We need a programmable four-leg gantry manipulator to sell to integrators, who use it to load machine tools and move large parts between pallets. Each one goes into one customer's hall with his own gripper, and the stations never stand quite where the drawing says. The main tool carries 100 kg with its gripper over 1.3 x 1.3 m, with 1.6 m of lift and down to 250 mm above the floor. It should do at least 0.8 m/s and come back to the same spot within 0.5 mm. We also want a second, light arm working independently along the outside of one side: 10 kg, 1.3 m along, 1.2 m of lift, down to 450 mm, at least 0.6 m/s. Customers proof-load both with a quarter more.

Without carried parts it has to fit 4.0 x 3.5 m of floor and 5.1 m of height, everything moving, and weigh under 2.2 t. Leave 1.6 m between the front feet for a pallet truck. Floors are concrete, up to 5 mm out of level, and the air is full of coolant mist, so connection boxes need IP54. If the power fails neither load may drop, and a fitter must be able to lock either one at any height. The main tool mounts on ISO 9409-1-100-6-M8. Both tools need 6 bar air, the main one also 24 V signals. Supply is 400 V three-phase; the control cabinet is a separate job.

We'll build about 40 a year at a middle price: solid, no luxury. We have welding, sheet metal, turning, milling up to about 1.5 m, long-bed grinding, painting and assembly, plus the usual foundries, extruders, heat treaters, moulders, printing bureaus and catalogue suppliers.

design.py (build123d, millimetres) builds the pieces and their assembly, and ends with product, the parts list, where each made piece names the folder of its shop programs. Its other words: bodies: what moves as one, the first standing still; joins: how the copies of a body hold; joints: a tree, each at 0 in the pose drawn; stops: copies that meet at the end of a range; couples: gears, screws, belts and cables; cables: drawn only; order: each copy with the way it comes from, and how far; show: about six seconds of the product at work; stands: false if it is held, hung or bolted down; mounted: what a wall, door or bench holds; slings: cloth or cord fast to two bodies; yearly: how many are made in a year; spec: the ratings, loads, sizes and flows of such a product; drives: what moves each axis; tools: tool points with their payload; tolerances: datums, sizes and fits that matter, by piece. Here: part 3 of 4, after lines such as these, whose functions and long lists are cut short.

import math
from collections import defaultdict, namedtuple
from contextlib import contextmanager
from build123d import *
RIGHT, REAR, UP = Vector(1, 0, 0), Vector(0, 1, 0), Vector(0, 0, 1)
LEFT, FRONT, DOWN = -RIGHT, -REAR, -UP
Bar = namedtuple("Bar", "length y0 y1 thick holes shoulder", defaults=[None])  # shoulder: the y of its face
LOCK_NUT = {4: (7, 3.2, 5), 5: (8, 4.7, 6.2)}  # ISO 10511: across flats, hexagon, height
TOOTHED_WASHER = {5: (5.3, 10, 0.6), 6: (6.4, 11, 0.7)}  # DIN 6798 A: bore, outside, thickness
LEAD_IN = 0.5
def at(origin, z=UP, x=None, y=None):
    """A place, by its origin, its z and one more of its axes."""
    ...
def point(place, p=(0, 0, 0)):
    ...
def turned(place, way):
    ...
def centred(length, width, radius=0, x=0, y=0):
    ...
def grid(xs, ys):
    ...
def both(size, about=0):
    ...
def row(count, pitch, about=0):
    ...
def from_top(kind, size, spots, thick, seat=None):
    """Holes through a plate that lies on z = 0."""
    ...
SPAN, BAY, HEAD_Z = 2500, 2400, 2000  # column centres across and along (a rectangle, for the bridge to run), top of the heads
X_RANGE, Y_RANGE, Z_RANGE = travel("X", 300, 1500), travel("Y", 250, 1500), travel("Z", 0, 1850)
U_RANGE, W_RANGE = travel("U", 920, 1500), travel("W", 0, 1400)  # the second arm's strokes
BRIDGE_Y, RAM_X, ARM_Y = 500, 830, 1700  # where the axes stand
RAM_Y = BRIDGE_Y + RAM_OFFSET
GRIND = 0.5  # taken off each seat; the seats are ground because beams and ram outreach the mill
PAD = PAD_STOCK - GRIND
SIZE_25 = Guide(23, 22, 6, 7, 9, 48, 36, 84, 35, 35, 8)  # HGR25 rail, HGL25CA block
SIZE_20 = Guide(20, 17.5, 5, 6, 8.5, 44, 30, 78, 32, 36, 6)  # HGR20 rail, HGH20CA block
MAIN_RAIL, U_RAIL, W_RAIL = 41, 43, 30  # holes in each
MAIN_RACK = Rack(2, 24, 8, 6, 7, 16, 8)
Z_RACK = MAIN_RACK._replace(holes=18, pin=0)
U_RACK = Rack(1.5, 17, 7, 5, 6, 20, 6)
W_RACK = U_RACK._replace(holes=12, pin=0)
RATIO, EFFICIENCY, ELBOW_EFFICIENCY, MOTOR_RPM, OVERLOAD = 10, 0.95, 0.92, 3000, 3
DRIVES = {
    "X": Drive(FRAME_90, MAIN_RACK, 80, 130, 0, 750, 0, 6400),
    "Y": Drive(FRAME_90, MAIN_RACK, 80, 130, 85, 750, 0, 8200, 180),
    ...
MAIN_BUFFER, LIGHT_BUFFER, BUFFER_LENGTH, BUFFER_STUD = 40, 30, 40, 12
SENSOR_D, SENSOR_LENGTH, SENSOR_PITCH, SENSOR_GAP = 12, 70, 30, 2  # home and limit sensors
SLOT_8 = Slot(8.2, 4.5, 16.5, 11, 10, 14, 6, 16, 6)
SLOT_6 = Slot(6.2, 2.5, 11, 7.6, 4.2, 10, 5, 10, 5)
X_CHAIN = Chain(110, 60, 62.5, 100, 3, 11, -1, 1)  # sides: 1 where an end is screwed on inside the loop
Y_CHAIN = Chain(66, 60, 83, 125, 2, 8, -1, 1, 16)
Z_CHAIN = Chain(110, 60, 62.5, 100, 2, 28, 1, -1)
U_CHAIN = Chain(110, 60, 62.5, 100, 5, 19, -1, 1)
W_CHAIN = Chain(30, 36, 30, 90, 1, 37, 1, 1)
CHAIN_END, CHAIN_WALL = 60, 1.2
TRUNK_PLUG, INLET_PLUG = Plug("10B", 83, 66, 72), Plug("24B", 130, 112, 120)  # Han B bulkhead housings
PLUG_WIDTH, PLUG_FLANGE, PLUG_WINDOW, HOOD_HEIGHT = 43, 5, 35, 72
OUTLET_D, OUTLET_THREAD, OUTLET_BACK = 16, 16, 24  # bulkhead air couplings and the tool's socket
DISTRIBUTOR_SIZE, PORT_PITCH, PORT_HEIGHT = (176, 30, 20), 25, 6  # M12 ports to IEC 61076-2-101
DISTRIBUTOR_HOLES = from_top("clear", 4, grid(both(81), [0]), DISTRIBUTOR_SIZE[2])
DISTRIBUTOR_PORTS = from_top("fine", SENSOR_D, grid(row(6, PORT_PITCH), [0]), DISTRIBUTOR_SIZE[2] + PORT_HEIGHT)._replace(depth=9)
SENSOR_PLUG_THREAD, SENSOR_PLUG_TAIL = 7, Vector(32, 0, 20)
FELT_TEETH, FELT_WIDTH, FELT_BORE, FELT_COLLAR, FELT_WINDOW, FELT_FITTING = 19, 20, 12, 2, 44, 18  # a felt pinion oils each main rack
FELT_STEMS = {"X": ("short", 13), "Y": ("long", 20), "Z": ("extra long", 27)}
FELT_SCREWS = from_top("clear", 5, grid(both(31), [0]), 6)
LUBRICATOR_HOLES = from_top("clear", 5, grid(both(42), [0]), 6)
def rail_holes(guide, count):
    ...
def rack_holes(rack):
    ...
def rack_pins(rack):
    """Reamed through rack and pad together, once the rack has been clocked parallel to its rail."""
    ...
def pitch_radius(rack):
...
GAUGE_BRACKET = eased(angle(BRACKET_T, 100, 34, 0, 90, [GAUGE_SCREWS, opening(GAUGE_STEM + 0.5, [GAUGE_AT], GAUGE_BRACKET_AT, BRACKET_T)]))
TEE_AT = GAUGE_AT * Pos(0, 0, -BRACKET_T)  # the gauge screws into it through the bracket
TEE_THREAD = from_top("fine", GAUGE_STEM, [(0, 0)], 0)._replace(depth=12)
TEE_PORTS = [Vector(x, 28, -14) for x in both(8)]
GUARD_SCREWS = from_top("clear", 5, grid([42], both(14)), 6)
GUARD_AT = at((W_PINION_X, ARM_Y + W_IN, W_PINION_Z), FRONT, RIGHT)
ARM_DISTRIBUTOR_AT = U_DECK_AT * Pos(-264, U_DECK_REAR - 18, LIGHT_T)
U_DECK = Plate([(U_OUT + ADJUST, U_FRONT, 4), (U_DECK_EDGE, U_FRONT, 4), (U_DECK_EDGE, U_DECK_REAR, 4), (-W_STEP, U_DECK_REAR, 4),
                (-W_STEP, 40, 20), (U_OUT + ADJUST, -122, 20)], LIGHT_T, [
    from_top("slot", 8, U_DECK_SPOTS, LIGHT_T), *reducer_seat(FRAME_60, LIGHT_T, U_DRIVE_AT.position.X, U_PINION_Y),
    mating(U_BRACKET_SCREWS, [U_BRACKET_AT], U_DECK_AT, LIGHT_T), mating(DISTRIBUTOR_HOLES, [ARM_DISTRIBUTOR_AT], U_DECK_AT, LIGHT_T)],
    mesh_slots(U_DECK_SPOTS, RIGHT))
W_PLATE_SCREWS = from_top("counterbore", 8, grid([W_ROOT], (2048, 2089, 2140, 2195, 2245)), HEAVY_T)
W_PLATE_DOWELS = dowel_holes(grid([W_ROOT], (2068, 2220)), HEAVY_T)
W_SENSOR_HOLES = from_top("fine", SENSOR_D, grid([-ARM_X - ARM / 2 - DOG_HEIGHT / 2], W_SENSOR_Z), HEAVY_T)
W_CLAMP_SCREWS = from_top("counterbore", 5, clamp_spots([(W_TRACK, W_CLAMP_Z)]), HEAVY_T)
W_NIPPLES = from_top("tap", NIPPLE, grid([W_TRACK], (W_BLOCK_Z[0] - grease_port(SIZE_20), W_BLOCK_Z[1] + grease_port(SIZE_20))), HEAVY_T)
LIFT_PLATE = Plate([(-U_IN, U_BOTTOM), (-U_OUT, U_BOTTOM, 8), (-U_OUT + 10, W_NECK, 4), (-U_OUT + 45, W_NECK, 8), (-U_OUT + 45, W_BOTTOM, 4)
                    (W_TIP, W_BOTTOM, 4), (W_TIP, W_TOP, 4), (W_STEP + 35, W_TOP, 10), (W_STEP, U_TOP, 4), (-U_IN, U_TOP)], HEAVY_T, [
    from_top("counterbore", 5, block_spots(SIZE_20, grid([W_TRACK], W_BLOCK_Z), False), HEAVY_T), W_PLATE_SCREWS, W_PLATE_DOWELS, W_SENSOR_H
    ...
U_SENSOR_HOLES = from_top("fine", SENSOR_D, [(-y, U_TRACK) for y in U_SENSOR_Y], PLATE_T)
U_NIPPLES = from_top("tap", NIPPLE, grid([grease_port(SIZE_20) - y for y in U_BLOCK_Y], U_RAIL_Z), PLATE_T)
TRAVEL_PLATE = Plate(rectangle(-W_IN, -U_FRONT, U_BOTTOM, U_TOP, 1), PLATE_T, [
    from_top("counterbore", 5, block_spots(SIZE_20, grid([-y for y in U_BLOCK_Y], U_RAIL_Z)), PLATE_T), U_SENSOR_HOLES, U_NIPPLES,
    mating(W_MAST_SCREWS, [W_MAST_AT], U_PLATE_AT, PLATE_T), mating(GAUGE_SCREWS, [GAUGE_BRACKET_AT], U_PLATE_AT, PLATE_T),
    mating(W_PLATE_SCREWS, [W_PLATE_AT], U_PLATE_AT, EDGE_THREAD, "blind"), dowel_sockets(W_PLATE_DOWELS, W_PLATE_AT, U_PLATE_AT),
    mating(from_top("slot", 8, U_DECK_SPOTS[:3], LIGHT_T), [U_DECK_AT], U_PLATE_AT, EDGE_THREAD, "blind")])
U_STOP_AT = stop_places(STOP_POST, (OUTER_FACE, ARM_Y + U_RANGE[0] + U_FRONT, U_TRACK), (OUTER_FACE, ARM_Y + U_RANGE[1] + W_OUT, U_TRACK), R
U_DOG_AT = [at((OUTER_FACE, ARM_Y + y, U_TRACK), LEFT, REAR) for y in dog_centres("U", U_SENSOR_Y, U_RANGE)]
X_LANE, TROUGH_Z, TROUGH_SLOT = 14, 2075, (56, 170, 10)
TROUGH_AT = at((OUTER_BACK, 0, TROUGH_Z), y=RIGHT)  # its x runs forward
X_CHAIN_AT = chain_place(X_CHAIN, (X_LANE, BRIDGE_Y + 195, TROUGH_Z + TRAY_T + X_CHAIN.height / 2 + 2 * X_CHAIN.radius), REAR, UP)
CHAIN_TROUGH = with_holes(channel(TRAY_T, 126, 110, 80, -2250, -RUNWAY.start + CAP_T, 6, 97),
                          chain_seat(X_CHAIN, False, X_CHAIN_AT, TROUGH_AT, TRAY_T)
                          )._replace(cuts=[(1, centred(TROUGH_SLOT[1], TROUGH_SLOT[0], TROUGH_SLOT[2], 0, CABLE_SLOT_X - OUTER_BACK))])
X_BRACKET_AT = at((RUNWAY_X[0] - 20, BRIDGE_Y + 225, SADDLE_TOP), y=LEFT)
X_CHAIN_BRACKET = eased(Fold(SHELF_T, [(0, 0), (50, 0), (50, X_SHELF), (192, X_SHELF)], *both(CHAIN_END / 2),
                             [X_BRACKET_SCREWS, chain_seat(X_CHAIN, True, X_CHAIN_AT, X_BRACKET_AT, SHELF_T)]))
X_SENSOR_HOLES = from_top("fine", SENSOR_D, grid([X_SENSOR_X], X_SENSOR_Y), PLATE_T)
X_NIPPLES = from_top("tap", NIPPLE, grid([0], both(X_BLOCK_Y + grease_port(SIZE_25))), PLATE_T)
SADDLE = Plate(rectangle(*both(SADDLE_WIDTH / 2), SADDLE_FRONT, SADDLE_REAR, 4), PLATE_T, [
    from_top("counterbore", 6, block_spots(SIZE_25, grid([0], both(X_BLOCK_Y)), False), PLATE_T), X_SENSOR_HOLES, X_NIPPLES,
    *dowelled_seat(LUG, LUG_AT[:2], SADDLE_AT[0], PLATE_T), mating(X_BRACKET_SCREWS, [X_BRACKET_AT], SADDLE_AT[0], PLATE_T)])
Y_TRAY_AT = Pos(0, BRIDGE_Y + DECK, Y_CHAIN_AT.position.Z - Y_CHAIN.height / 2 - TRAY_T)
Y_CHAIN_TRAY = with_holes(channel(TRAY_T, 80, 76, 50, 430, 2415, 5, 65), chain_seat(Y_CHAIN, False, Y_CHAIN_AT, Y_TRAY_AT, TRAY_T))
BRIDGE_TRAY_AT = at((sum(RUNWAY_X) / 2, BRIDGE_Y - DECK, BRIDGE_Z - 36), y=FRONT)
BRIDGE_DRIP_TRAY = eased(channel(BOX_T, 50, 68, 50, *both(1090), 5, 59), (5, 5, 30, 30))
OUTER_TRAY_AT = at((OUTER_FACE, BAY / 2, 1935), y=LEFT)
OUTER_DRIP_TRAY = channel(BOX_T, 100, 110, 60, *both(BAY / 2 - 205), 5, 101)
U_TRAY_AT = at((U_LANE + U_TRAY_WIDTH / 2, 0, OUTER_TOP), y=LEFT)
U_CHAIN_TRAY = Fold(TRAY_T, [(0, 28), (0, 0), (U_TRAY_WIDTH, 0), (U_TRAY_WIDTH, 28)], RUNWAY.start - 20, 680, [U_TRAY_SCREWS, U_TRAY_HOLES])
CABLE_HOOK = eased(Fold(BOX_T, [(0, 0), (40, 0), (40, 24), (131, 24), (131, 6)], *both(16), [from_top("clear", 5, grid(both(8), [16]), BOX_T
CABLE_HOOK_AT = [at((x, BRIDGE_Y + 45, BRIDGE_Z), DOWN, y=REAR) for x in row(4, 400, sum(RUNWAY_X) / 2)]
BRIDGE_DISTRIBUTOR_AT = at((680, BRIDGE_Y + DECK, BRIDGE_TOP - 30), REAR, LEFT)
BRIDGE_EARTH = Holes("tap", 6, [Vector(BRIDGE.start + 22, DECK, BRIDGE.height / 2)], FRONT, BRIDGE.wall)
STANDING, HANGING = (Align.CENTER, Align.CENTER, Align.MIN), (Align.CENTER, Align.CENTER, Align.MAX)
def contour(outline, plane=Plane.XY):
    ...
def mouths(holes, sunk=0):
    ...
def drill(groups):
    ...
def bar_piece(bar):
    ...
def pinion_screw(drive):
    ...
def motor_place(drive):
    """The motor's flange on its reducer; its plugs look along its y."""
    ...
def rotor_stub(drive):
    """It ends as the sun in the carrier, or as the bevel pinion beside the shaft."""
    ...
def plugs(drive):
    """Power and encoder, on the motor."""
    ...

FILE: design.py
def make_rotor(drive):
    with BuildPart() as part:
        with Locations((0, 0, -rotor_stub(drive))):
            Cylinder(drive.motor / 8, rotor_stub(drive) + drive.motor_length - 10, align=STANDING)
        with Locations((0, 0, 20)):
            Cylinder(drive.motor / 4, drive.motor_length / 2, align=STANDING)
    return part.part


def chain_band(chain, height, inset=0):
    """The chain's side view, that high."""
    with BuildSketch(Plane.XZ) as sketch:
        with Locations((0, chain.radius)):
            Circle(chain.radius + height / 2)
            Circle(chain.radius - height / 2, mode=Mode.SUBTRACT)
            Rectangle(3 * chain.radius, 3 * chain.radius, align=(Align.MAX, Align.CENTER), mode=Mode.SUBTRACT)
        for z, links in ((0, chain.fixed_links), (2 * chain.radius, chain.moving_links)):
            with Locations((0, z)):
                Rectangle(links * chain.pitch + CHAIN_END - inset, height, align=(Align.MAX, Align.CENTER))
    return sketch.sketch


def chain_links(chain, share):
    """A place that share along each link, in the side view."""
    bent = round(math.pi * chain.radius / chain.pitch)
    return [*(Pos((i - chain.fixed_links + share) * chain.pitch, 0) for i in range(chain.fixed_links)),
            *(Pos(0, chain.radius) * Rot(0, 0, 180 * (i + share) / bent) * Pos(0, -chain.radius) for i in range(bent)),
            *(Pos(-(i + share) * chain.pitch, 2 * chain.radius) for i in range(chain.moving_links))]


def make_chain(chain):
    height, half, rim = chain.height, chain.width / 2, chain.width / 20
    ends = [chain_holes(chain, moving) for moving in (False, True)]
    with BuildPart() as part:
        extrude(chain_band(chain, height), half, both=True)
        with BuildSketch(Plane.XZ.offset(half - rim + CHAIN_WALL)) as panels:  # the sunk faces between rims and pivot rings
            add(Plane.XZ.to_local_coords(chain_band(chain, height - 2 * CHAIN_WALL, CHAIN_WALL)))
            with Locations(chain_links(chain, 0)):
                Circle(0.36 * height, mode=Mode.SUBTRACT)
                Circle(0.36 * height - CHAIN_WALL)
        extrude(amount=rim, mode=Mode.SUBTRACT)
        extrude(mirror(panels.sketch, Plane.XZ, mode=Mode.PRIVATE), rim, REAR, mode=Mode.SUBTRACT)
        extrude(chain_band(chain, height + 2, -1), half - rim, both=True, mode=Mode.SUBTRACT)
        if chain.window:
            with BuildSketch(Plane.XZ):
                with Locations(chain_links(chain, 0.4)):
                    Circle(chain.window)
                    Rectangle(chain.window + 1, 2 * chain.window + 2, align=(Align.MAX, Align.CENTER), mode=Mode.SUBTRACT)
            extrude(amount=half, both=True, mode=Mode.SUBTRACT)
        with BuildSketch(Plane.XZ):  # crossbars, and the floor of each end
            with Locations(chain_links(chain, 0.5)):
                with Locations(grid([0], both(height / 2 - 5))):
                    Rectangle(0.55 * chain.pitch, CHAIN_WALL)
            with Locations([((h.points[0].X + h.points[1].X) / 2, h.points[0].Z + h.way.Z * CHAIN_WALL / 2) for h in ends]):
                Rectangle(CHAIN_END, CHAIN_WALL)
        extrude(amount=half - rim + CHAIN_WALL / 2, both=True)
        drill(ends)
    return part.part


def make_buffer(d):
    with BuildPart() as part:
        Cylinder(d / 2, BUFFER_LENGTH, align=STANDING)
        fillet(part.edges().sort_by(Axis.Z)[-1], 4)
        Cylinder(4, BUFFER_STUD, align=HANGING)
    return part.part


def make_sensor():
    """Its face is on z = 0."""
    with BuildPart() as part:
        Cylinder(SENSOR_D / 2, SENSOR_LENGTH, align=STANDING)
        chamfer(part.edges().filter_by(GeomType.CIRCLE), LEAD_IN)
    return part.part


def slot_nut_hole(slot):
    return from_top("tap", slot.screw, [(0, 0)], slot.nut_thick)


def make_slot_nut(slot):
    return bar_piece(Bar(16, *both(slot.nut_width / 2), slot.nut_thick, [slot_nut_hole(slot)]))


def make_plug(plug):
    """Bulkhead housing, insert and hood."""
    with BuildPart() as part:
        extrude(contour(centred(plug.pitch + 10, PLUG_WIDTH, 4)), PLUG_FLANGE, UP)
        extrude(contour(centred(plug.hood, PLUG_WIDTH, 5)), HOOD_HEIGHT, UP)
        chamfer(part.faces().sort_by(Axis.Z)[-1].edges(), 4)
        extrude(contour(centred(plug.window - 2, PLUG_WINDOW - 1, 2)), 15, DOWN)
        with Locations((0, 0, 28)):
            Box(40, 50, 8)
        drill([plug_holes(plug)])
    return part.part


def make_outlet(nose):
    """The grip for a hose or cable and the thread lie behind the bracket, the hexagon and that nose before it."""
    with BuildPart() as part:
        with BuildSketch(Plane.XZ):
            Polygon((0, -OUTLET_BACK), (6.5, -OUTLET_BACK), (6.5, -OUTLET_THREAD), (OUTLET_D / 2, -OUTLET_THREAD), (OUTLET_D / 2, 5), *nose, align=None)
        revolve(axis=Axis.Z)
        with BuildSketch():
            RegularPolygon(11, 6, major_radius=False)
        extrude(amount=5)
    return part.part


def make_distributor():
    length, width, height = DISTRIBUTOR_SIZE
    with BuildPart() as part:
        extrude(contour(centred(length, width, 5)), height, UP)
        with Locations(DISTRIBUTOR_PORTS.points):
            Cylinder(7.5, PORT_HEIGHT, align=HANGING)
        drill([DISTRIBUTOR_HOLES, DISTRIBUTOR_PORTS])
    return part.part


def make_sensor_plug():
    """Thread, knurled nut and angled body."""
    with BuildPart() as part:
        Cylinder(SENSOR_D / 2, SENSOR_PLUG_THREAD, align=HANGING)
        Cylinder(7.5, 10, align=STANDING)
        Cylinder(6.5, SENSOR_PLUG_TAIL.Z + 7, align=STANDING)
        with Locations(Plane(SENSOR_PLUG_TAIL, z_dir=RIGHT)):
            Cylinder(5, SENSOR_PLUG_TAIL.X, align=HANGING)
    return part.part


def make_stop_button():
    with BuildPart() as part:
        with BuildSketch(Plane.XZ):
            Polygon((0, -40), (9, -40), (9, -14), (STOP_BUTTON_D / 2, -14), (STOP_BUTTON_D / 2, 0), (15, 0), (15, 10), (9, 10), (9, 18),
                    (20, 18), (20, 27), (12, 32), (0, 32), align=None)
        revolve(axis=Axis.Z)
    return part.part


def make_grommet(d, grip, bores, spots=((0, 0),)):
    with BuildPart() as part:
        with BuildSketch(Plane.XZ):
            Polygon((0, 2), (d / 2 + 2, 2), (d / 2 + 2, 0), (d / 2, 0), (d / 2, -grip), (d / 2 + 0.2, -grip), (d / 2 - 0.5, -grip - 2), (0, -grip - 2), align=None)
        revolve(axis=Axis.Z)
        for bore, spot in zip(bores, spots):
            with Locations(spot):
                Hole(bore / 2)
    return part.part


def make_liner(slot, grip):
    width, length, radius = slot

    def ring(more, z=0):
        return contour(centred(width + 2 * more, length + 2 * more, radius + more), Plane.XY.offset(z))

    with BuildPart() as part:
        extrude(ring(0), grip, DOWN)
        extrude(ring(1.5), 2, UP)
        extrude(ring(0.2, -grip), 2, DOWN)
        extrude(ring(-2), grip + 2, both=True, mode=Mode.SUBTRACT)
    return part.part


def make_gland(bore, places=(0,)):
    """Thread, hexagon, cap nut, and a seal with a hole for each lead."""
    with BuildPart() as part:
        Cylinder(GLAND_D / 2 + 1.5, 22, align=STANDING)
        fillet(part.edges().sort_by(Axis.Z)[-1], 3)
        with BuildSketch():
            RegularPolygon(GLAND_D / 2 + 2, 6, major_radius=False)
        extrude(amount=4)
        Cylinder(GLAND_D / 2, 9, align=HANGING)
        with Locations(grid(places, [0])):
            Hole(bore / 2)
    return part.part


def make_gauge():
    with BuildPart() as part:
        Cylinder(30, 22, align=STANDING)
        with Locations((0, 0, 22)):
            Hole(22, 4)
        with Locations((0, 0, 18)):
            Cylinder(24, 2, align=STANDING, mode=Mode.SUBTRACT)
        Cylinder(GAUGE_STEM / 2, GAUGE_REACH, align=HANGING)
    return part.part


def make_gauge_tee():
    with BuildPart() as part:
        extrude(contour(centred(32, 20, 3)), 22, DOWN)
        with Locations([Plane(p, z_dir=REAR) for p in TEE_PORTS]):
            Cylinder(7, 20, align=HANGING)
        drill([TEE_THREAD])
    return part.part


def make_gauge_dial():
    with BuildPart() as part:
        with Locations((0, 0, 18)):
            Cylinder(24, 2, align=STANDING)
    return part.part


def make_screw(standard, d, length):
    head, key = {3: (5.5, 2.5), 4: (7, 3), 5: (8.5, 4), 6: (10, 5), 8: (13, 6), 12: (18, 10), 16: (24, 14)}[d]
    with BuildPart() as part:
        Cylinder(d / 2, length, align=HANGING)
        if standard == "ISO4762":
            Cylinder(head / 2, d, align=STANDING)
            top = d
        elif standard == "ISO7380":
            rim, top, key = {5: 9.5, 6: 10.5}[d] / 2, 0.55 * d, d - 2
            with BuildSketch(Plane.XZ):
                Polygon((0, 0), (rim, 0), (rim, 0.15 * top), (0.88 * rim, 0.45 * top), (0.5 * rim, top), (0, top), align=None)
            revolve(axis=Axis.Z)
        else:
            top, key = 0, d / 2
        with BuildSketch(Plane.XY.offset(top)):
            RegularPolygon(key / 2, 6, major_radius=False)
        extrude(amount=-0.4 * d, mode=Mode.SUBTRACT)
    return part.part


def make_nut(d, flats, height):
    with BuildPart() as part:
        with BuildSketch():
            RegularPolygon(flats / 2, 6, major_radius=False)
            Circle(d / 2, mode=Mode.SUBTRACT)
        extrude(amount=height)
    return part.part


def make_lock_nut(d):
    flats, hexagon, height = LOCK_NUT[d]
    with BuildPart() as part:
        add(make_nut(d, flats, hexagon))
        Cylinder(0.47 * flats, height, align=STANDING)
        Hole(d / 2)
    return part.part


def make_ring(bore, outside, height):
    with BuildPart() as part:
        Cylinder(outside / 2, height, align=STANDING)
        Hole(bore / 2)
    return part.part


def make_pin(d, length):
    with BuildPart() as part:
        Cylinder(d / 2, length, align=STANDING)
        chamfer(part.edges().filter_by(GeomType.CIRCLE), min(d / 10, 1.2))
    return part.part


# ================================================================ putting it together
places, bodies, joins, joints, couples, stops, drives, slings = defaultdict(list), defaultdict(list), [], [], [], [], [], []
order, screws = [], {}
benches = [order]
WASHER_T, HEAVY_WASHER_T, OUTLET_NUT_T = 1.6, 3, 8


def name(piece, place, body):
    places[piece].append(place)
    bodies[body].append(f"{piece}-{len(places[piece])}")
    return bodies[body][-1]


def step(names, way, distance):
    benches[-1].append({"put": names, "from": [round(v, 6) for v in way], "travel": distance})
    return names


def put(piece, where, body, way=None, distance=80):
    """Copies that come in together, along their own z unless a way is given."""
    where = where if isinstance(where, list) else [where]
    return step([name(piece, place, body) for place in where], way or turned(where[0], UP), distance)


@contextmanager
def aside(label, way, distance):
    """A unit that is built on the bench, and then brought in."""
    benches.append([])
    yield
    benches[-2].append({"group": label, "steps": benches.pop()})
    step(["@" + label], way, distance)


def screw(holes, where, length, body, standard="ISO4762", size=None, lift=0, approach=10):
    """Screws in tapped holes go in with medium threadlocker."""
    size = size or holes.size
    piece = f"{dict(ISO4762='Cap', ISO7380='Button', ISO4026='Set')[standard]} screw M{size}x{length}"
    screws[piece] = standard, size, length
    where = where if isinstance(where, list) else [where]
    return put(piece, [place * mouth for place in where for mouth in mouths(holes, holes.seat - lift)], body, distance=length + approach)


def earth_screws(holes, place, length, body):
    """These go in dry, on toothed washers that bite through the coat."""
    put(f"Toothed washer M{holes.size}", [place * mouth for mouth in mouths(holes)], body, distance=10)
    screw(holes, place, length, body, "ISO7380", lift=TOOTHED_WASHER[holes.size][2])


def bolt(holes, where, grip, body, standard):
    """Screws with lock nuts, where the sheet is too thin for a thread. grip: all that they clamp."""
    screw(holes, where, 2 * math.ceil((grip + LOCK_NUT[holes.size][2] + 1) / 2), body, standard)
    put(f"Lock nut M{holes.size}", [place * mouth * Rot(180, 0, 0) for place in where for mouth in mouths(holes, grip)], body, distance=12)


def join(how, piece, *others):
    joins.extend([piece, other, how] for other in others)


def dowel(holes, place, length, body, held):
    for pin in put(f"Dowel {round(holes.size)}x{length}", [place * mouth for mouth in mouths(holes, length)], body, distance=length + 10):
        join("press", pin, held)


def fit_nipples(holes, place, body):
    put("Grease nipple", [place * mouth for mouth in mouths(holes)], body, distance=15)


def weld_flare(column, flare, kind, z, up, plate, shaft):
    panels = []
    for size, out, way in (("Long", flare.half_y, FRONT), ("Long", flare.half_y, REAR), ("Short", flare.half_x, LEFT), ("Short", flare.half_x, RIGHT)):
        place = column * at(way * (out + PANEL_T) + UP * z, -way, y=up)
        panels += put(f"{size} {kind} panel", place, "frame", turned(column, way), 400)
        join("weld", panels[-1], plate, shaft, *(panels[:2] if size == "Short" else ()))


def build_column(number, column, head):
    """MAG fillet welds throughout; the flares' corners are dressed flush."""
    kind = "wide head" if head == WIDE_HEAD else "narrow head"
    with aside(f"column {number}", UP, 300):
        base, = put("Base plate", column, "frame")
        shaft, = put("Feed column shaft" if number == 1 else "Column shaft", column * SHAFT_AT, "frame", UP)
        join("weld", shaft, base)
        for size, way in (("Long", LEFT), ("Long", RIGHT), ("Short", FRONT), ("Short", REAR)):
            place = column * at(way * SHAFT.width / 2 + UP * BASE_T, way.cross(UP), way) * Pos(0, 0, -RIB_T / 2)
            join("weld", *put(f"{size} rib", place, "frame", turned(column, way), 350), base, shaft)
        weld_flare(column, FOOT, "foot", BASE_T, UP, base, shaft)
        plate, = put(f"{kind.capitalize()} plate", column * Pos(0, 0, SHAFT.end), "frame")
        join("weld", plate, shaft)
        weld_flare(column, head, kind, SHAFT.end, DOWN, plate, shaft)
    screw(LEVELLING_HOLES, column, 25, "frame", "ISO4026", lift=25 - BASE_T)


def anchor(column):
    """The floor is drilled through the base once the beams are on, level and parallel."""
    put("Anchor", [column * mouth for mouth in mouths(ANCHOR_HOLES, BASE_T)], "frame")
    put("Anchor washer", [column * mouth for mouth in mouths(ANCHOR_HOLES)], "frame", distance=40)
    put("Anchor nut", [column * mouth for mouth in mouths(ANCHOR_HOLES, -HEAVY_WASHER_T)], "frame", distance=40)


def weld_beam(piece, cap, tube, place, body, *fittings):
    """A tube with its end caps, whose welds cover its cut ends and are dressed round, and what else is welded on: (piece, place, the way it comes from)."""
    beam, = put(piece, place, body)
    caps = [(cap, place * at((x, 0, tube.height / 2), way, y=UP), None) for x, way in ((tube.start, LEFT), (tube.end, RIGHT))]
    welded = [put(fitting, where, body, way)[0] for fitting, where, way in (*fittings, *caps)]
    join("weld", beam, *welded)
    return welded


def under(place, depth=PAD):
    return place * Pos(0, 0, -depth)


def weld_datums(guide, rails, pads, body):
    for rail, pad in zip(rails, pads):
        join("weld", pad, *put("Datum strip", rail * Pos(0, -guide.width / 2, GRIND), body))


def bolt_down(foot, feet, welded):
    screw(foot.holes[2], feet, 20, "frame", "ISO4026", lift=20 - PAD)
    dowel(foot.holes[1], feet[0], 30, "frame", welded[0])
    put("Washer M16", [place * mouth for place in feet for mouth in mouths(foot.holes[0])], "frame", distance=10)
    screw(foot.holes[0], feet, 30, "frame", lift=HEAVY_WASHER_T)


def lay_rail(piece, guide, count, place, body, length):
    put(piece, place, body)
    screw(rail_holes(guide, count), place, length, body)


def lay_rack(piece, rack, place, body, length):
    copy, = put(piece, place, body)
    screw(rack_holes(rack), place, length, body)
    if rack.pin:
        dowel(rack_pins(rack), place, 4 * rack.pin, body, copy)
    return copy, place


def blocks(rail, spots):
    """Their places on a rail, the farthest from its start first."""
    return [rail * Pos(x, 0, 0) for x in sorted((point(rail.inverse(), spot).X for spot in spots), reverse=True)]


def run_on(piece, rail, spots, body):
    for place in blocks(rail, spots):
        put(piece, place, body, turned(rail, LEFT), 2500)


def run_on_with_clamps(size, rail, block_heights, clamp_heights, body):
    """On an upright rail, with the clamps between the two blocks."""
    low, high = block_heights
    for piece, heights in (("Guide block", [high]), ("Rail clamp", clamp_heights), ("Guide block", [low])):
        run_on(f"{piece} {size}", rail, [(0, 0, z) for z in heights], body)


def fit_stops(piece, stop, where, body, buffer=MAIN_BUFFER):
    buffers = []
    for place in where:
        put(piece, place, body, turned(place, REAR))
        screw(stop.holes[0], place, 70, body)
        buffers += put(f"Buffer {buffer}", place * mouths(stop.holes[1])[0], body, distance=20)
    return buffers


def fit_dogs(where, body, length=20, size=6):
    put("Sensor dog", where, body)
    screw(DOG.holes[0], where, length, body, size=size)


def fit_sensors(holes, place, reach, body):
    """reach: from the plate's outer face to the sensors' faces. Gives the back of each."""
    faces = [place * mouth for mouth in mouths(holes, reach)]
    put("Proximity sensor", faces, body, distance=reach + 5)
    put("Sensor nut", [place * mouth for mouth in mouths(holes)], body, distance=25)
    return [point(face, (0, 0, SENSOR_LENGTH)) for face in faces]


def slot_nuts(slot, holes, where, body):
    """They slide in from the extrusion's top, the lowest first."""
    nuts = [at(point(place, p) + turned(place, holes.way) * (holes.depth + slot.lip + slot.nut_thick), -turned(place, holes.way), UP)
            for place in where for p in holes.points]
    for place in sorted(nuts, key=lambda nut: nut.position.Z):
        put(f"Slot nut M{slot.screw}", place, body, UP, 2500)


def slide(label, on, moves, origin, axis, ends, buffers, strikers):
    joints.append({"name": label, "type": "slide", "on": on, "moves": moves, "at": origin, "axis": axis, "range": ends})
    stops.extend({"joint": label, "at": end, "between": [striker, buffer]} for end, buffer, striker in zip(ends, buffers, strikers))


def in_mesh(place, radius, rack_place):
    """That place, turned so that a pinion's teeth stand in the rack's gaps."""
    rolled = point(rack_place.inverse(), place.position).X / radius
    return at(place.position, turned(place, UP), turned(rack_place, (-math.sin(rolled), -math.cos(rolled), 0)))


def hinge(label, on, place):
    joints.append({"name": label, "type": "hinge", "on": on, "moves": label, "at": place.position, "axis": turned(place, UP)})


def roll(axis, label, body, pinion, place, radius, rack, motion):
    """motion: the pinion's way along its rack as the axis counts up."""
    hinge(label, body, place)
    turns = math.degrees(turned(rack[1], REAR).cross(motion).dot(turned(place, UP)) / radius)
    couples.append({"follows": label, "drive": axis, "ratio": turns, "between": [pinion, rack[0]]})


def fit_felt(axis, label, place, body, rack, motion):
    size, stem = FELT_STEMS[axis]
    radius, wheel = MAIN_RACK.module * FELT_TEETH / 2, under(place, stem + FELT_COLLAR)
    _, felt = step([name(f"Felt axle {size}", place, body), name("Felt pinion", in_mesh(wheel, radius, rack[1]), f"{label} felt")], turned(place, UP), 60)
    screw(FELT_SCREWS, place, 16, body)
    roll(axis, f"{label} felt", body, felt, wheel, radius, rack, motion)


def fit_lubricator(place, body):
    put("Lubricator", place, body)
    screw(LUBRICATOR_HOLES, place, 16, body)


def gear_motor(axis, label, place, body, rack, motion):
    """A servo with its reducer and keyed pinion. Gives the motor's two sockets."""
    drive = DRIVES[axis]
    radius, shaft, motor = pitch_radius(drive.rack), turned(place, UP), place * motor_place(drive)
    meshed, pinion_body, rotor_body = in_mesh(place, radius, rack[1]), f"{label} pinion", f"{label} rotor"
    _, case, output, rotor = step([name(f"{axis} reducer", place, body), name(f"{axis} servo", motor, body),
                                   name(f"{axis} output shaft", meshed, pinion_body), name(f"{axis} rotor", motor, rotor_body)], shaft, 80)
    pinion, = put(f"Pinion bore {drive.reducer.shaft}", meshed, pinion_body, -shaft)
    screw(pinion_screw(drive), meshed, 6, pinion_body, "ISO4026", lift=6 - pinion_screw(drive).depth)
    roll(axis, pinion_body, body, pinion, place, radius, rack, motion)
    hinge(rotor_body, body, motor)
    couples.append({"follows": rotor_body, "drive": pinion_body, "ratio": RATIO, "between": [rotor, output], "unit": True})
    force = drive.watts / (MOTOR_RPM * math.tau / 60) * RATIO * (ELBOW_EFFICIENCY if drive.elbow else EFFICIENCY) / (radius / 1000)
    drives.append({"joint": axis, "by": [case, rotor], "rated": round(force), "peak": round(OVERLOAD * force),
                   "speed": round(MOTOR_RPM / 60 / RATIO * math.tau * radius), "brake": bool(drive.brake)})
    return [point(motor, plug) for plug in plugs(drive)]


def fit_drive(axis, label, place, plate, plate_at, body, rack, motion, length, piece=None):
    """A gear motor on its slotted plate."""
    with aside(f"{label} drive", turned(place, UP), 330):
        sockets = gear_motor(axis, label, place, body, rack, motion)
        put(piece or f"{axis} drive plate", plate_at, body, turned(place, DOWN))
        screw(plate.holes[2], plate_at, 20 if plate.thick > LIGHT_T else 16, body)
    put("Washer M8", [plate_at * mouth for mouth in mouths(plate.holes[0])], body, distance=10)
    screw(plate.holes[0], plate_at, length, body, lift=WASHER_T)
    return sockets


def fit_sheet(piece, fold, place, body, length, way=None, distance=60):
    """A tray or bracket, by its first group of holes."""
    put(piece, place, body, way or -turned(place, fold.holes[0].way), distance)
    screw(fold.holes[0], place, length, body, "ISO7380")


def fit_tray(piece, fold, place, body, way, distance):
    """Motor cables lie in it, so its screws earth it."""
    put(piece, place, body, way, distance)
    earth_screws(fold.holes[0], place, 12, body)


def fit_chain(axis, chain, place, fixed, moving, sheets):
    """sheets: the thickness that each end is bolted to, or None where it is screwed into a beam."""
    copy = name(f"{axis} chain", place, fixed)
    benches[-1].append({"put": [copy], "in_place": "threaded"})  # it is unrolled into its place link by link
    for end, (body, sheet) in enumerate(zip((fixed, moving), sheets)):
        holes = chain_holes(chain, end)
        if sheet:
            grip = CHAIN_WALL + sheet
            bolt(holes._replace(points=[p + holes.way * grip for p in holes.points], way=-holes.way), [place], grip, body, "ISO7380")
        else:
            screw(holes, place, 12, body, "ISO7380")
    slings.append([copy, fixed, moving])  # its hinged links roll in one plane, and the buffers end the stroke before it is taut


def fit_plugs(plug, where, wall, body):
    put(f"Multipole plug {plug.size}", where, body)
    bolt(plug_holes(plug), where, PLUG_FLANGE + wall, body, "ISO4762")


def fit_distributor(place, turn, body):
    """turn: of its plugs, away from the row. Gives the plugs' places."""
    put("Sensor distributor", place, body, distance=30)
    screw(DISTRIBUTOR_HOLES, place, 30, body)
    where = [place * Pos(port) * Rot(0, 0, turn) for port in DISTRIBUTOR_PORTS.points]
    put("Sensor plug", where, body, distance=20)
    return where


def fit_outlet(piece, place, body):
    put(piece, place, body, distance=35)
    put("Outlet nut", under(place, BRACKET_T + OUTLET_NUT_T), body, turned(place, DOWN), 30)


def weld_box(piece, place, body):
    box, = put(piece, place, body)
    sides = [put("Box side", place * side, body)[0] for side in SIDES_IN_BOX]
    rim, = put("Box rim", place * RIM_IN_BOX, body)
    join("weld", box, rim, *sides)
    join("weld", rim, *sides)
    return box


def by_the_mouth(box, inward):
    """The last step's copies come in by that box's mouth. inward: away from the wall that they lie on."""
    benches[-1][-1] = {"put": benches[-1][-1]["put"], "path": [inward * 25, turned(box, UP * BOX_DEPTH)]}


def fit_inlet():
    with aside("inlet box", REAR, 60):
        weld_box("Inlet box", INLET_AT, "frame")
        put("Stop button", INLET_AT * BUTTON_IN_BOX, "frame")
        put("Stop button nut", under(INLET_AT * BUTTON_IN_BOX, BOX_T + 5), "frame", DOWN, 45)
    screw(BODY_SCREWS, INLET_AT, 10, "frame", "ISO7380", approach=BOX_DEPTH)
    earth_screws(EARTH_SCREWS, INLET_AT, 10, "frame")
    for piece, mouth in zip(("Bundle grommet", "Arm bundle grommet"), BUNDLES_IN_BOX):
        join("press", *put(piece, INLET_AT * mouth, "frame", distance=120), "Feed column shaft-1")
    put("Box gasket", INLET_AT * GASKET_IN_BOX, "frame")
    with aside("inlet cover", REAR, 40):
        cover, = put("Inlet cover", INLET_AT * COVER_IN_BOX, "frame")
        place = INLET_AT * COVER_IN_BOX * mouths(EARTH_STUD)[0] * Rot(180, 0, 0)
        join("press", cover, *put("Earth stud", place, "frame", REAR, 25))  # clinched like the standoffs
        put("Toothed washer M5", place * Pos(0, 0, COVER_T), "frame", distance=20)
        put("Earth nut", place * Pos(0, 0, COVER_T + TOOTHED_WASHER[5][2]), "frame", distance=20)
        fit_plugs(INLET_PLUG, [INLET_AT * socket for socket in SOCKETS_IN_BOX], COVER_T, "frame")
    screw(COVER_SCREWS, INLET_AT * COVER_IN_BOX, 10, "frame", "ISO7380", approach=HOOD_HEIGHT + 10)


def build_frame():
    for number, (column, head) in enumerate(COLUMNS, 1):
        build_column(number, column, head)
    put("Slot liner", Pos(CABLE_SLOT_X, 0, HEAD_Z), "frame", distance=30)
    for side, label in enumerate(("Left", "Right")):
        feet = [Pos(RUNWAY_X[side], y, HEAD_Z) for y in (0, BAY)]
        with aside(f"{label.lower()} runway", UP, 200):
            welded = weld_beam(f"{label} runway", "Runway cap", RUNWAY, RUNWAY_AT[side], "frame", *(("Runway foot", foot, DOWN) for foot in feet),
                               ("Rail pad", under(X_RAIL_AT[side]), None), ("X rack pad", under(X_RACK_AT[side]), None))
            weld_datums(SIZE_25, [X_RAIL_AT[side]], welded[2:], "frame")
        bolt_down(RUNWAY_FOOT, feet, welded)
    feet = [Pos(OUTER_X, y, HEAD_Z) for y in (0, BAY)]
    with aside("outer beam", UP, 300):
        welded = weld_beam("Outer beam", "Outer cap", OUTER, OUTER_AT, "frame", *(("Outer foot", foot, DOWN) for foot in feet),
                           *(("U rail pad", under(rail), None) for rail in U_RAIL_AT), ("U rack pad", under(U_RACK_AT), None))
        weld_datums(SIZE_20, U_RAIL_AT, welded[2:], "frame")
    bolt_down(OUTER_FOOT, feet, welded)
    for column, _ in COLUMNS:
        anchor(column)
    fit_tray("Chain trough", CHAIN_TROUGH, TROUGH_AT, "frame", UP, 200)
    put("Trough liner", Pos(CABLE_SLOT_X, 0, TROUGH_Z + TRAY_T), "frame", distance=120)
    fit_sheet("Outer drip tray", OUTER_DRIP_TRAY, OUTER_TRAY_AT, "frame", 10, distance=150)
    fit_tray("U chain tray", U_CHAIN_TRAY, U_TRAY_AT, "frame", UP, 60)
    fit_inlet()

def build_bridge():
    """The left rail is the master. The right blocks' screws are tightened last, after the bridge has been run from end to end."""
    racks, buffers, saddles = [], [], []
    for side, x in enumerate(RUNWAY_X):
        lay_rail("Main rail", SIZE_25, MAIN_RAIL, X_RAIL_AT[side], "frame", 20)
        racks.append(lay_rack("Main rack", MAIN_RACK, X_RACK_AT[side], "frame", 25))
        fit_dogs(X_DOG_AT[side], "frame")
        run_on("Guide block 25", X_RAIL_AT[side], [(x, y, 0) for y in both(X_BLOCK_Y, BRIDGE_Y)], "bridge")
        saddles += put("Saddle", SADDLE_AT[side], "bridge")
        fit_nipples(X_NIPPLES, SADDLE_AT[side], "bridge")
        buffers.append(fit_stops("Rail stop", RAIL_STOP, X_STOP_AT[side], "frame"))
    screw(SADDLE.holes[0], SADDLE_AT[0], 20, "bridge")
    with aside("bridge", UP, 300):
        welded = weld_beam("Bridge beam", "Bridge cap", BRIDGE, BRIDGE_AT, "bridge", *(("Bridge lug", lug, turned(lug, REAR)) for lug in LUG_AT),
                           *(("Drive hanger", hanger, DOWN) for hanger in HANGER_AT), ("Y rack seat", under(Y_RACK_AT, Y_RACK_SEAT.thick), None),
                           *(("Rail pad", under(rail), None) for rail in Y_RAIL_AT))
        weld_datums(SIZE_25, Y_RAIL_AT, welded[7:], "bridge")
        for pair, plate in zip(HANGER_GUSSET_AT, welded[4:6]):
            for gusset in put("Hanger gusset", pair, "bridge", DOWN, 170):
                join("weld", gusset, plate, "Bridge beam-1")
        for place, lug in zip(LUG_AT[:2], welded):  # pressed in over a hollow anvil under the sole; their tips lead the bridge onto its saddle
            dowel(LUG.holes[1], place, 50, "bridge", lug)
    screw(LUG.holes[0], LUG_AT, 50, "bridge")
    screw(SADDLE.holes[0], SADDLE_AT[1], 20, "bridge")
    slide("X", "frame", "bridge", X_RAIL_AT[0].position, REAR, X_RANGE, buffers[0], saddles[:1] * 2)
    sockets = [fit_drive("X", f"{label} X", place, X_DRIVE_PLATE, under(place, LIGHT_T), "bridge", rack, REAR, 22)
               for label, place, rack in zip(("left", "right"), X_DRIVE_AT, racks)]  # X has a drive on each side, and the controller keeps the two in step
    for label, place, rack in zip(("left", "right"), X_FELT_AT, racks):
        fit_felt("X", f"{label} X", place, "bridge", rack, REAR)
    fit_lubricator(BRIDGE_LUBRICATOR_AT, "bridge")
    sensors = [fit_sensors(X_SENSOR_HOLES, place, SADDLE_TOP - RUNWAY_TOP - DOG_HEIGHT - SENSOR_GAP, "bridge") for place in SADDLE_AT]
    fit_sheet("Bridge drip tray", BRIDGE_DRIP_TRAY, BRIDGE_TRAY_AT, "bridge", 10)
    fit_tray("Y chain tray", Y_CHAIN_TRAY, Y_TRAY_AT, "bridge", REAR, 60)
    earth_screws(BRIDGE_EARTH, BRIDGE_AT, 10, "bridge")
    fit_sheet("X chain bracket", X_CHAIN_BRACKET, X_BRACKET_AT, "bridge", 16)
    sensor_plugs = fit_distributor(BRIDGE_DISTRIBUTOR_AT, 45, "bridge")
    for place in CABLE_HOOK_AT:
        fit_sheet("Cable hook", CABLE_HOOK, place, "bridge", 10)
    fit_chain("X", X_CHAIN, X_CHAIN_AT, "frame", "bridge", (TRAY_T, SHELF_T))
    return sockets, sensors, sensor_plugs


def build_carriage():
    rack = lay_rack("Main rack", MAIN_RACK, Y_RACK_AT, "bridge", 30)
    for rail in Y_RAIL_AT:
        lay_rail("Main rail", SIZE_25, MAIN_RAIL, rail, "bridge", 20)
        run_on("Guide block 25", rail, [(RAM_X + x, 0, 0) for x in Y_BLOCK_X], "carriage")
    fit_dogs(Y_DOG_AT, "bridge")
    with aside("carriage", UP, 400):
        deck, = put("Carriage plate", CARRIAGE_AT, "carriage")
        fit_nipples(Y_NIPPLES, CARRIAGE_AT, "carriage")
        put("Guide gusset", GUSSET_AT, "carriage", UP)
        for holes in GUSSET_FOOT_SCREWS:
            screw(holes, CARRIAGE_AT, 25, "carriage")
        front, = put("Guide front plate", FRONT_PLATE_AT, "carriage")
        dowel(TONGUE_DOWELS, FRONT_PLATE_AT, PLATE_DOWEL_LENGTH, "carriage", front)
        for holes in (TONGUE_SCREWS, *GUSSET_SCREWS):
            screw(holes, FRONT_PLATE_AT, 25, "carriage")
        put("Guide block 25", blocks(Z_RAIL_AT[0], [(0, 0, z) for z in Z_BLOCK_Z]), "carriage", REAR)
        screw(GUIDE_FRONT_PLATE.holes[0], FRONT_PLATE_AT, 20, "carriage")
        for holes in FRONT_NIPPLES:
            fit_nipples(holes, FRONT_PLATE_AT, "carriage")
        side, = put("Guide side plate", SIDE_PLATE_AT, "carriage")
        dowel(SIDE_DOWELS, SIDE_PLATE_AT, PLATE_DOWEL_LENGTH, "carriage", side)
        screw(SIDE_SCREWS[0], SIDE_PLATE_AT, 25, "carriage")
        fit_sheet("Y chain bracket", Y_CHAIN_BRACKET, Y_BRACKET_AT, "carriage", 16)
    screw(CARRIAGE_PLATE.holes[0], CARRIAGE_AT, 20, "carriage")
    slide("Y", "bridge", "carriage", Y_RAIL_AT[0].position, RIGHT, Y_RANGE, fit_stops("Stop post", STOP_POST, Y_STOP_AT, "bridge"), [deck] * 2)
    sockets = fit_drive("Y", "Y", Y_DRIVE_AT, Y_DRIVE_PLATE, Y_DRIVE_PLATE_AT, "carriage", rack, RIGHT, 25)
    fit_felt("Y", "Y", Y_FELT_AT, "carriage", rack, RIGHT)
    sensors = fit_sensors(Y_SENSOR_HOLES, CARRIAGE_AT, CARRIAGE_TOP - BRIDGE_TOP - DOG_HEIGHT - SENSOR_GAP, "carriage")
    fit_chain("Y", Y_CHAIN, Y_CHAIN_AT, "bridge", "carriage", (TRAY_T, BRACKET_T))
    return sockets, sensors


def build_ram():
    """The front rail is the master. The rear plate takes its place from its blocks, and only then is screwed to the side plate."""
    sunk = SLOT_8.lip + SLOT_8.nut_thick
    with aside("ram", UP, 2600):
        put("Ram", RAM_AT, "ram")
        put("Rail strip", [under(rail, sunk) for rail in Z_RAIL_AT], "ram", UP, 2500)
        put("Rack strip", under(Z_RACK_AT, sunk), "ram", UP, 2400)
        slot_nuts(SLOT_8, DOG.holes[0], Z_DOG_AT, "ram")
        slot_nuts(SLOT_8, OUTLET_SCREWS, [OUTLET_BRACKET_AT], "ram")
        slot_nuts(SLOT_8, Z_FOOT_SCREWS, [Z_FOOT_AT], "ram")
        for rail in Z_RAIL_AT:
            lay_rail("Main rail", SIZE_25, MAIN_RAIL, rail, "ram", 25)
        run_on_with_clamps(25, Z_RAIL_AT[1], Z_BLOCK_Z, Z_CLAMP_Z, "carriage")
        rack = lay_rack("Z rack", Z_RACK, Z_RACK_AT, "ram", 30)
        fit_dogs(Z_DOG_AT, "ram", 25)
        for piece, fold, place in (("Z chain foot", Z_CHAIN_FOOT, Z_FOOT_AT), ("Outlet bracket", OUTLET_BRACKET, OUTLET_BRACKET_AT)):
            fit_sheet(piece, fold, place, "ram", 16)
            put("Port grommet", [place * mouth for mouth in mouths(fold.holes[1])], "ram", distance=12)
        for piece, place in zip(("Air coupling", "Tool socket"), RAM_OUTLET_AT):
            fit_outlet(piece, place, "ram")
        cap, = put("Ram cap", RAM_CAP_AT, "ram")
        screw(RAM_CAP.holes[0], RAM_CAP_AT, 25, "ram")
    with aside("rear plate", REAR, 100):
        put("Guide rear plate", REAR_PLATE_AT, "carriage")
        buffers = [put(f"Buffer {MAIN_BUFFER}", REAR_PLATE_AT * mouths(holes)[0], "carriage", distance=20)[0] for holes in Z_BUFFER_HOLES]
        fit_nipples(REAR_NIPPLES, REAR_PLATE_AT, "carriage")
    for holes in (GUIDE_REAR_PLATE.holes[0], Z_CLAMP_SCREWS):
        screw(holes, REAR_PLATE_AT, 20, "carriage")
    screw(SIDE_SCREWS[1], SIDE_PLATE_AT, 25, "carriage")
    tool, = put("Tool plate", TOOL_PLATE_AT, "ram")
    screw(TOOL_PLATE.holes[0], TOOL_PLATE_AT, 30, "ram")
    slide("Z", "carriage", "ram", (RAM_X, RAM_Y, Z_PINION_Z), UP, Z_RANGE, buffers, [cap, tool])
    sockets = fit_drive("Z", "Z", Z_DRIVE_AT, Z_DRIVE_PLATE, Z_DRIVE_PLATE_AT, "carriage", rack, DOWN, 30)
    fit_felt("Z", "Z", Z_FELT_AT, "carriage", rack, DOWN)
    fit_lubricator(CARRIAGE_LUBRICATOR_AT, "carriage")
    sensors = fit_sensors(Z_SENSOR_HOLES, SIDE_PLATE_AT, GUIDE_RIGHT + PLATE_T - RAM / 2 - DOG_HEIGHT - SENSOR_GAP, "carriage")
    fit_sheet("Z chain mast", Z_CHAIN_MAST, Z_MAST_AT, "carriage", 16)
    put("Mast grommet", Z_MAST_AT * mouths(Z_MAST_HOLE)[0], "carriage", distance=10)
    fit_junction_box()
    fit_chain("Z", Z_CHAIN, Z_CHAIN_AT, "carriage", "ram", (Z_MAST_T, BRACKET_T))
    return sockets, sensors


def fit_junction_box():
    board = JUNCTION_AT * BOARD_IN_BOX
    with aside("junction box", FRONT, 60):
        box = weld_box("Junction box", JUNCTION_AT, "carriage")
        standoffs = put("Standoff", [board * mouth for mouth in mouths(BOARD_HOLES, BOARD_T + STANDOFF)], "carriage", REAR, 15)
        join("press", box, *standoffs)  # they are clinched: the sheet flows into a groove under each head
        for piece, place in zip(("Sensor gland", "Sensor gland", "Cable gland"), GLANDS_IN_BOX):
            put(piece, JUNCTION_AT * place, "carriage", distance=12)
            put("Gland nut", under(JUNCTION_AT * place, BOX_T + 5), "carriage")
            by_the_mouth(JUNCTION_AT, UP)
        fit_plugs(TRUNK_PLUG, [JUNCTION_AT * HOOD_IN_BOX], BOX_T, "carriage")
        by_the_mouth(JUNCTION_AT, DOWN)
        put("Junction board", board, "carriage", distance=120)
        screw(BOARD_HOLES, board, 6, "carriage", size=3)
    screw(BODY_SCREWS, JUNCTION_AT, 8, "carriage", "ISO7380", approach=BOX_DEPTH)
    put("Box gasket", JUNCTION_AT * GASKET_IN_BOX, "carriage")
    put("Junction cover", JUNCTION_AT * COVER_IN_BOX, "carriage")
    screw(COVER_SCREWS, JUNCTION_AT * COVER_IN_BOX, 10, "carriage", "ISO7380")


def fit_end_blocks(place, ends):
    put("End block", [place * end for end in ends], "frame")
    screw(END_BLOCK.holes[0], [place * end for end in ends], 20, "frame")

def build_second_arm():
    body, sunk = "arm carriage", SLOT_6.lip + SLOT_6.nut_thick
    travel_rack = lay_rack("U rack", U_RACK, U_RACK_AT, "frame", 20)
    fit_end_blocks(U_RACK_AT, RACK_ENDS)
    for rail in U_RAIL_AT:
        lay_rail("U rail", SIZE_20, U_RAIL, rail, "frame", 16)
        run_on("Guide block 20", rail, [(0, ARM_Y + y, 0) for y in U_BLOCK_Y], body)
        fit_end_blocks(rail, RAIL_ENDS)
    fit_dogs(U_DOG_AT, "frame")
    travel_plate, = put("Travel plate", U_PLATE_AT, body)
    screw(TRAVEL_PLATE.holes[0], U_PLATE_AT, 20, body)
    fit_nipples(U_NIPPLES, U_PLATE_AT, body)
    travel_sensors = fit_sensors(U_SENSOR_HOLES, U_PLATE_AT, OUTER_FACE - U_OUT - DOG_HEIGHT - SENSOR_GAP, body)
    with aside("second arm", REAR, 300):
        put("Second arm", ARM_AT, "arm")
        put("Arm rail strip", under(W_RAIL_AT, sunk), "arm", UP, 1850)
        put("Arm rack strip", under(W_RACK_AT, sunk), "arm", UP, 1700)
        slot_nuts(SLOT_6, DOG.holes[0], W_DOG_AT, "arm")
        slot_nuts(SLOT_6, W_FOOT_SCREWS, [W_FOOT_AT], "arm")
        lay_rail("W rail", SIZE_20, W_RAIL, W_RAIL_AT, "arm", 18)
        lift_rack = lay_rack("W rack", W_RACK, W_RACK_AT, "arm", 20)
        fit_dogs(W_DOG_AT, "arm", 20, 5)
        fit_sheet("W chain foot", W_CHAIN_FOOT, W_FOOT_AT, "arm", 12)
        run_on_with_clamps(20, W_RAIL_AT, W_BLOCK_Z, [W_CLAMP_Z], body)
        with aside("lift plate", REAR, 100):
            lift_plate, = put("Lift plate", W_PLATE_AT, body)
            put("Pinion guard", GUARD_AT, body)
            screw(GUARD_SCREWS, GUARD_AT, 16, body)
            fit_nipples(W_NIPPLES, W_PLATE_AT, body)
        for holes in (LIFT_PLATE.holes[0], W_CLAMP_SCREWS):
            screw(holes, W_PLATE_AT, 25, body)
    dowel(W_PLATE_DOWELS, W_PLATE_AT, PLATE_DOWEL_LENGTH, body, lift_plate)
    screw(W_PLATE_SCREWS, W_PLATE_AT, 30, body)
    travel_sockets = fit_drive("U", "U", U_DRIVE_AT, U_DECK, U_DECK_AT, body, travel_rack, REAR, 25, "U deck")
    lift_sockets = fit_drive("W", "W", W_DRIVE_AT, W_DRIVE_PLATE, W_DRIVE_PLATE_AT, body, lift_rack, DOWN, 22)
    buffers = fit_stops("Stop post", STOP_POST, U_STOP_AT, "frame", LIGHT_BUFFER)
    slide("U", "frame", body, U_RAIL_AT[0].position, REAR, U_RANGE, buffers, [travel_plate, lift_plate])
    buffers = []
    for place in ARM_CAP_AT:
        put("Arm cap", place, "arm")
        screw(ARM_CAP.holes[0], place, 30, "arm")
        buffers += put(f"Buffer {LIGHT_BUFFER}", place * Pos(ARM_CAP.holes[1].points[0] + DOWN * ARM_CAP_T) * Rot(180, 0, 0), "arm", distance=15)
    put("Tool spine", SPINE_AT, "arm")
    screw(TOOL_SPINE.holes[0], SPINE_AT, 35, "arm")
    fit_sheet("Coupling bracket", COUPLING_BRACKET, COUPLING_BRACKET_AT, "arm", 16)
    fit_outlet("Air coupling", ARM_OUTLET_AT, "arm")
    put("Tool bar", TOOL_BAR_AT, "arm")
    screw(TOOL_BAR.holes[0], TOOL_BAR_AT, 35, "arm")
    slide("W", body, "arm", (ARM_X, ARM_Y, W_PINION_Z), UP, W_RANGE, buffers, [lift_plate] * 2)
    lift_sensors = fit_sensors(W_SENSOR_HOLES, W_PLATE_AT, W_OUT - ARM_SLOTS[1] - DOG.outline[2][1] - SENSOR_GAP, body)
    sensor_plugs = fit_distributor(ARM_DISTRIBUTOR_AT, 90, body)
    fit_sheet("U chain bracket", U_CHAIN_BRACKET, U_BRACKET_AT, body, 16)
    fit_sheet("W chain mast", W_CHAIN_MAST, W_MAST_AT, body, 12)
    fit_sheet("Gauge bracket", GAUGE_BRACKET, GAUGE_BRACKET_AT, body, 12)
    step([name("Air gauge", GAUGE_AT, body), name("Air gauge dial", GAUGE_AT, body)], FRONT, 30)
    put("Gauge tee", TEE_AT, body, REAR, 20)
    fit_chain("U", U_CHAIN, U_CHAIN_AT, "frame", body, (None, SHELF_T))
    fit_chain("W", W_CHAIN, W_CHAIN_AT, body, "arm", (TRAY_T, BRACKET_T))
    return travel_sockets, lift_sockets, travel_sensors, lift_sensors, sensor_plugs


build_frame()
X_SOCKETS, X_SENSORS, BRIDGE_PLUGS = build_bridge()
Y_SOCKETS, Y_SENSORS = build_carriage()
Z_SOCKETS, Z_SENSORS = build_ram()
U_SOCKETS, W_SOCKETS, U_SENSORS, W_SENSORS, ARM_PLUGS = build_second_arm()


# ================================================================ cables
POWER, ENCODER, SIGNAL, AIR, LEAD = (8, "orange rubber"), (6, "green rubber"), (7, "grey rubber"), (8, "blue plastic"), (4, "black rubber")
DARK_POWER, DARK_ENCODER, DARK_AIR = (8, "black rubber"), (6, "black rubber"), (8, "black plastic")
Z_POWER, W_POWER = (12, "black rubber"), (11, "black rubber")  # these also carry a brake's screened pair
EARTH, OIL = (4, "#9acd32 plastic"), (4, "white plastic")
EARTH_HEAD = 4  # an earth screw's head on its washer
X_BUNDLE = [*[POWER] * 3, Z_POWER, AIR, SIGNAL, SIGNAL, *[ENCODER] * 4, EARTH]  # lane by lane
Y_BUNDLE, U_BUNDLE = [Z_POWER, POWER, AIR, SIGNAL, ENCODER, ENCODER], [POWER, W_POWER, AIR, SIGNAL, ENCODER, ENCODER]
LANE_PITCH, LANE_GAP, LEAD_PITCH, CABLE_BEND = 9, 1, 4.5, 4.5  # bends in diameters
HOSE_X, HOSE_Y = RAM_X - 270, RAM_Y - 45  # here the ram's hose turns, wide of the Z chain and of its foot


def lanes(bundle):
    """Its cables side by side, about their middle."""
    widths = [d + LANE_GAP for d, _ in bundle]
    return [sum(widths[:i]) + (width - sum(widths)) / 2 for i, width in enumerate(widths)]


def bundle_spots(bundle):
    """In its grommet: the thickest cable in the middle, and the others round it from the bottom up."""
    turns = sorted((math.tau * i / (len(bundle) - 1) for i in range(len(bundle) - 1)), key=lambda turn: -round(math.cos(turn), 6))
    ring, middle = [(BUNDLE_RING * math.sin(turn), -BUNDLE_RING * math.cos(turn)) for turn in turns], bundle.index(max(bundle))
    return [*ring[:middle], (0, 0), *ring[middle:]]


def on(body, *corners):
    return [(body, Vector(corner), 0) for corner in corners]


def cable(kind, *runs):
    """Straight runs from corner to corner, with a bend at each."""
    corners = [corner for run in runs for corner in run]
    ways = [(b[1] - a[1]).normalized() for a, b in zip(corners, corners[1:])]
    through = [[corners[0][0], corners[0][1], ways[0]]]
    for before, (body, corner, radius), after, come, go in zip(corners, corners[1:], corners[2:], ways, ways[1:]):
        half = math.radians(come.get_angle(go)) / 2
        reach = (radius or CABLE_BEND * kind[0]) * math.tan(half)
        reach = min(reach, 0.499 * (corner - before[1]).length * (2 if before is corners[0] else 1), 0.499 * (after[1] - corner).length * (2 if after is corners[-1] else 1))
        for spot, way in ((corner - come * reach, come), (corner + go * reach, go)):
            if (spot - through[-1][1]).length > 1:
                through.append([body, spot, way])
    if (corners[-1][1] - through[-1][1]).length < 1:
        through.pop()
    return {"d": kind[0], "finish": kind[1], "through": [*through, [corners[-1][0], corners[-1][1], ways[-1]]]}


def through_chain(chain, place, across, fixed, moving):
    """In at the fixed end, round the bend and out at the moving end; across: a step to the side."""
    rise, corner = 2 * chain.radius, chain.radius * math.tan(math.radians(22.5))
    bend = [(corner, 0), (chain.radius, chain.radius - corner), (chain.radius, chain.radius + corner), (corner, rise)]
    return [*on(fixed, point(place, (-chain.fixed_links * chain.pitch - CHAIN_END / 2, 0, 0)) + across),
            *((fixed, point(place, (x, 0, z)) + across, chain.radius) for x, z in bend),
            *on(moving, point(place, (-chain.moving_links * chain.pitch - CHAIN_END / 2, 0, rise)) + across)]


def up_the_column(socket, number, bundle, x):
    """From a socket of the inlet, through the column and its head, into the trough."""
    start = point(INLET_AT * SOCKETS_IN_BOX[socket], (*bundle_spots(bundle)[number], -15))
    y, z = row(len(bundle), 11)[number], TROUGH_Z + 62 - lanes(bundle)[number]
    return on("frame", start, (start.X, y, start.Z), (start.X, y, start.Z + 200), (x, y, HEAD_Z - 300), (x, y, z), (x, 200, z))


def to_bridge(number):
    """In that lane of the X chain: power on the left, signals on the right."""
    x = X_LANE + lanes(X_BUNDLE)[number]
    z = X_CHAIN_AT.position.Z
    return (up_the_column(0, number, X_BUNDLE, CABLE_SLOT_X + 7) + on("frame", (x, 520, z))
            + through_chain(X_CHAIN, X_CHAIN_AT, RIGHT * (x - X_LANE), "frame", "bridge"))


def to_arm_carriage(number):
    across, z = row(len(U_BUNDLE), LANE_PITCH + 3)[number], U_CHAIN_AT.position.Z
    x, y = CABLE_SLOT_X - 9, 900 - across
    return (up_the_column(1, number, U_BUNDLE, x) + on("frame", (x - across, 500, TROUGH_Z + 80), (x - across, 720, z), (x - across, y, z), (U_LANE + across, y, z))
            + through_chain(U_CHAIN, U_CHAIN_AT, RIGHT * across, "frame", "arm carriage"))


def to_carriage(number, lane):
    run = to_bridge(number)
    mouth, across = run[-1][1], lanes(Y_BUNDLE)[lane]
    y, z = BRIDGE_Y + LANE + across, Y_CHAIN_AT.position.Z
    return run + on("bridge", (mouth.X, y, mouth.Z), (380, y, mouth.Z), (540, y, z)) + through_chain(Y_CHAIN, Y_CHAIN_AT, REAR * across, "bridge", "carriage")


def to_x_motor(number, socket, order_across):
    run = to_bridge(number)
    mouth, y, low = run[-1][1], BRIDGE_Y + 112 + LANE_PITCH * order_across, BRIDGE_Z - 16
    return run + on("bridge", (mouth.X, y, mouth.Z), (150, y, mouth.Z - 25), (340, y, mouth.Z - 25), (340, y, low), (socket.X, y, low), (socket.X, socket.Y, low), socket)


def to_y_motor(number, lane, socket, side):
    """Back through the gusset, and along the carriage plate."""
    run, x = to_carriage(number, lane), RAM_X - 20
    y, z = BRIDGE_Y + Y_CABLE_WAY[0] + row(2, LANE_PITCH)[side], CARRIAGE_TOP + Y_CABLE_WAY[1]
    return run + on("carriage", (x, run[-1][1].Y, Y_MOUTH_Z), (x, y, z), (socket.X, y, z), (socket.X, socket.Y, z), socket)


def to_z_motor(number, lane, socket, side):
    """Back over the gusset, and down behind the Y chain."""
    run, x, down = to_carriage(number, lane), RAM_X - 20, RAM_X + 110 + 30 * side
    y, z, beside = run[-1][1].Y, CARRIAGE_TOP + GUSSET_HEIGHT + 8, socket.Y - 50 - LANE_PITCH * side
    return run + on("carriage", (x, y, Y_MOUTH_Z), (x, y, z), (down, y, z), (down + 60, beside, socket.Z), (socket.X, beside, socket.Z), socket)


def to_arm_motor(number, socket):
    run = to_arm_carriage(number)
    mouth = run[-1][1]
    if socket.Y < ARM_Y:
        return run + on("arm carriage", (mouth.X, socket.Y - 90, mouth.Z), (socket.X, socket.Y - 50, mouth.Z), (socket.X, socket.Y, mouth.Z), socket)
    return run + on("arm carriage", (mouth.X, socket.Y, mouth.Z), (mouth.X, socket.Y, U_TOP + 30), (socket.X, socket.Y, U_TOP + 30), socket)


def plug_tail(plug, out=0):
    return point(plug, SENSOR_PLUG_TAIL + RIGHT * out)


def trunk(place, out=0):
    return point(place, (DISTRIBUTOR_SIZE[0] / 2 + out, 0, DISTRIBUTOR_SIZE[2] / 2))


def in_box(*corners):
    return on("carriage", *(point(JUNCTION_AT, corner) for corner in corners))


def terminal(spot, lift=0):
    return point(BOARD_IN_BOX, (*spot, BOARD_T + TERMINAL_HEIGHT + lift))


def down_the_ram(side):
    """Through the mast and the Z chain, down inside the ram, and out to an outlet."""
    across, hole, inlet = RIGHT * 7 * (1 - 2 * side), point(Z_MAST_AT, Z_MAST_HOLE.points[0]), point(Z_FOOT_AT, Z_FOOT_PORTS.points[side])
    x, inside, outlet = RAM_X + Z_LANE + across.X, RAM_X - 10, point(RAM_OUTLET_AT[side], (0, 0, -OUTLET_BACK))
    y, low = inlet.Y, point(OUTLET_BRACKET_AT, OUTLET_PORTS.points[side]).Z
    return (on("carriage", (x, hole.Y - 65, hole.Z), (x, Z_CHAIN_AT.position.Y, hole.Z)) + through_chain(Z_CHAIN, Z_CHAIN_AT, across, "carriage", "ram")
            + on("ram", (x, RAM_Y + Z_FRONT_RUN, inlet.Z + 55), (x, y, inlet.Z), (inside, y, inlet.Z), (inside, y, low), (outlet.X, y, low), outlet))


def motor_cables():
    kinds, dark = (POWER, ENCODER), (DARK_POWER, DARK_ENCODER)
    return [*(cable(kinds[k], to_x_motor(side + 9 * k, X_SOCKETS[side][k], 2 * k + side)) for side in (0, 1) for k in (0, 1)),
            *(cable(dark[k], to_y_motor(2 + 5 * k, 1 + 3 * k, Y_SOCKETS[k], k)) for k in (0, 1)),
            *(cable(kind, to_z_motor(3 + 5 * k, 5 * k, Z_SOCKETS[k], k)) for k, kind in enumerate((Z_POWER, DARK_ENCODER))),
            *(cable(dark[k], to_arm_motor(4 * k, U_SOCKETS[k])) for k in (0, 1)),
            *(cable(kind, to_arm_motor(1 + 4 * k, W_SOCKETS[k])) for k, kind in enumerate((W_POWER, DARK_ENCODER)))]
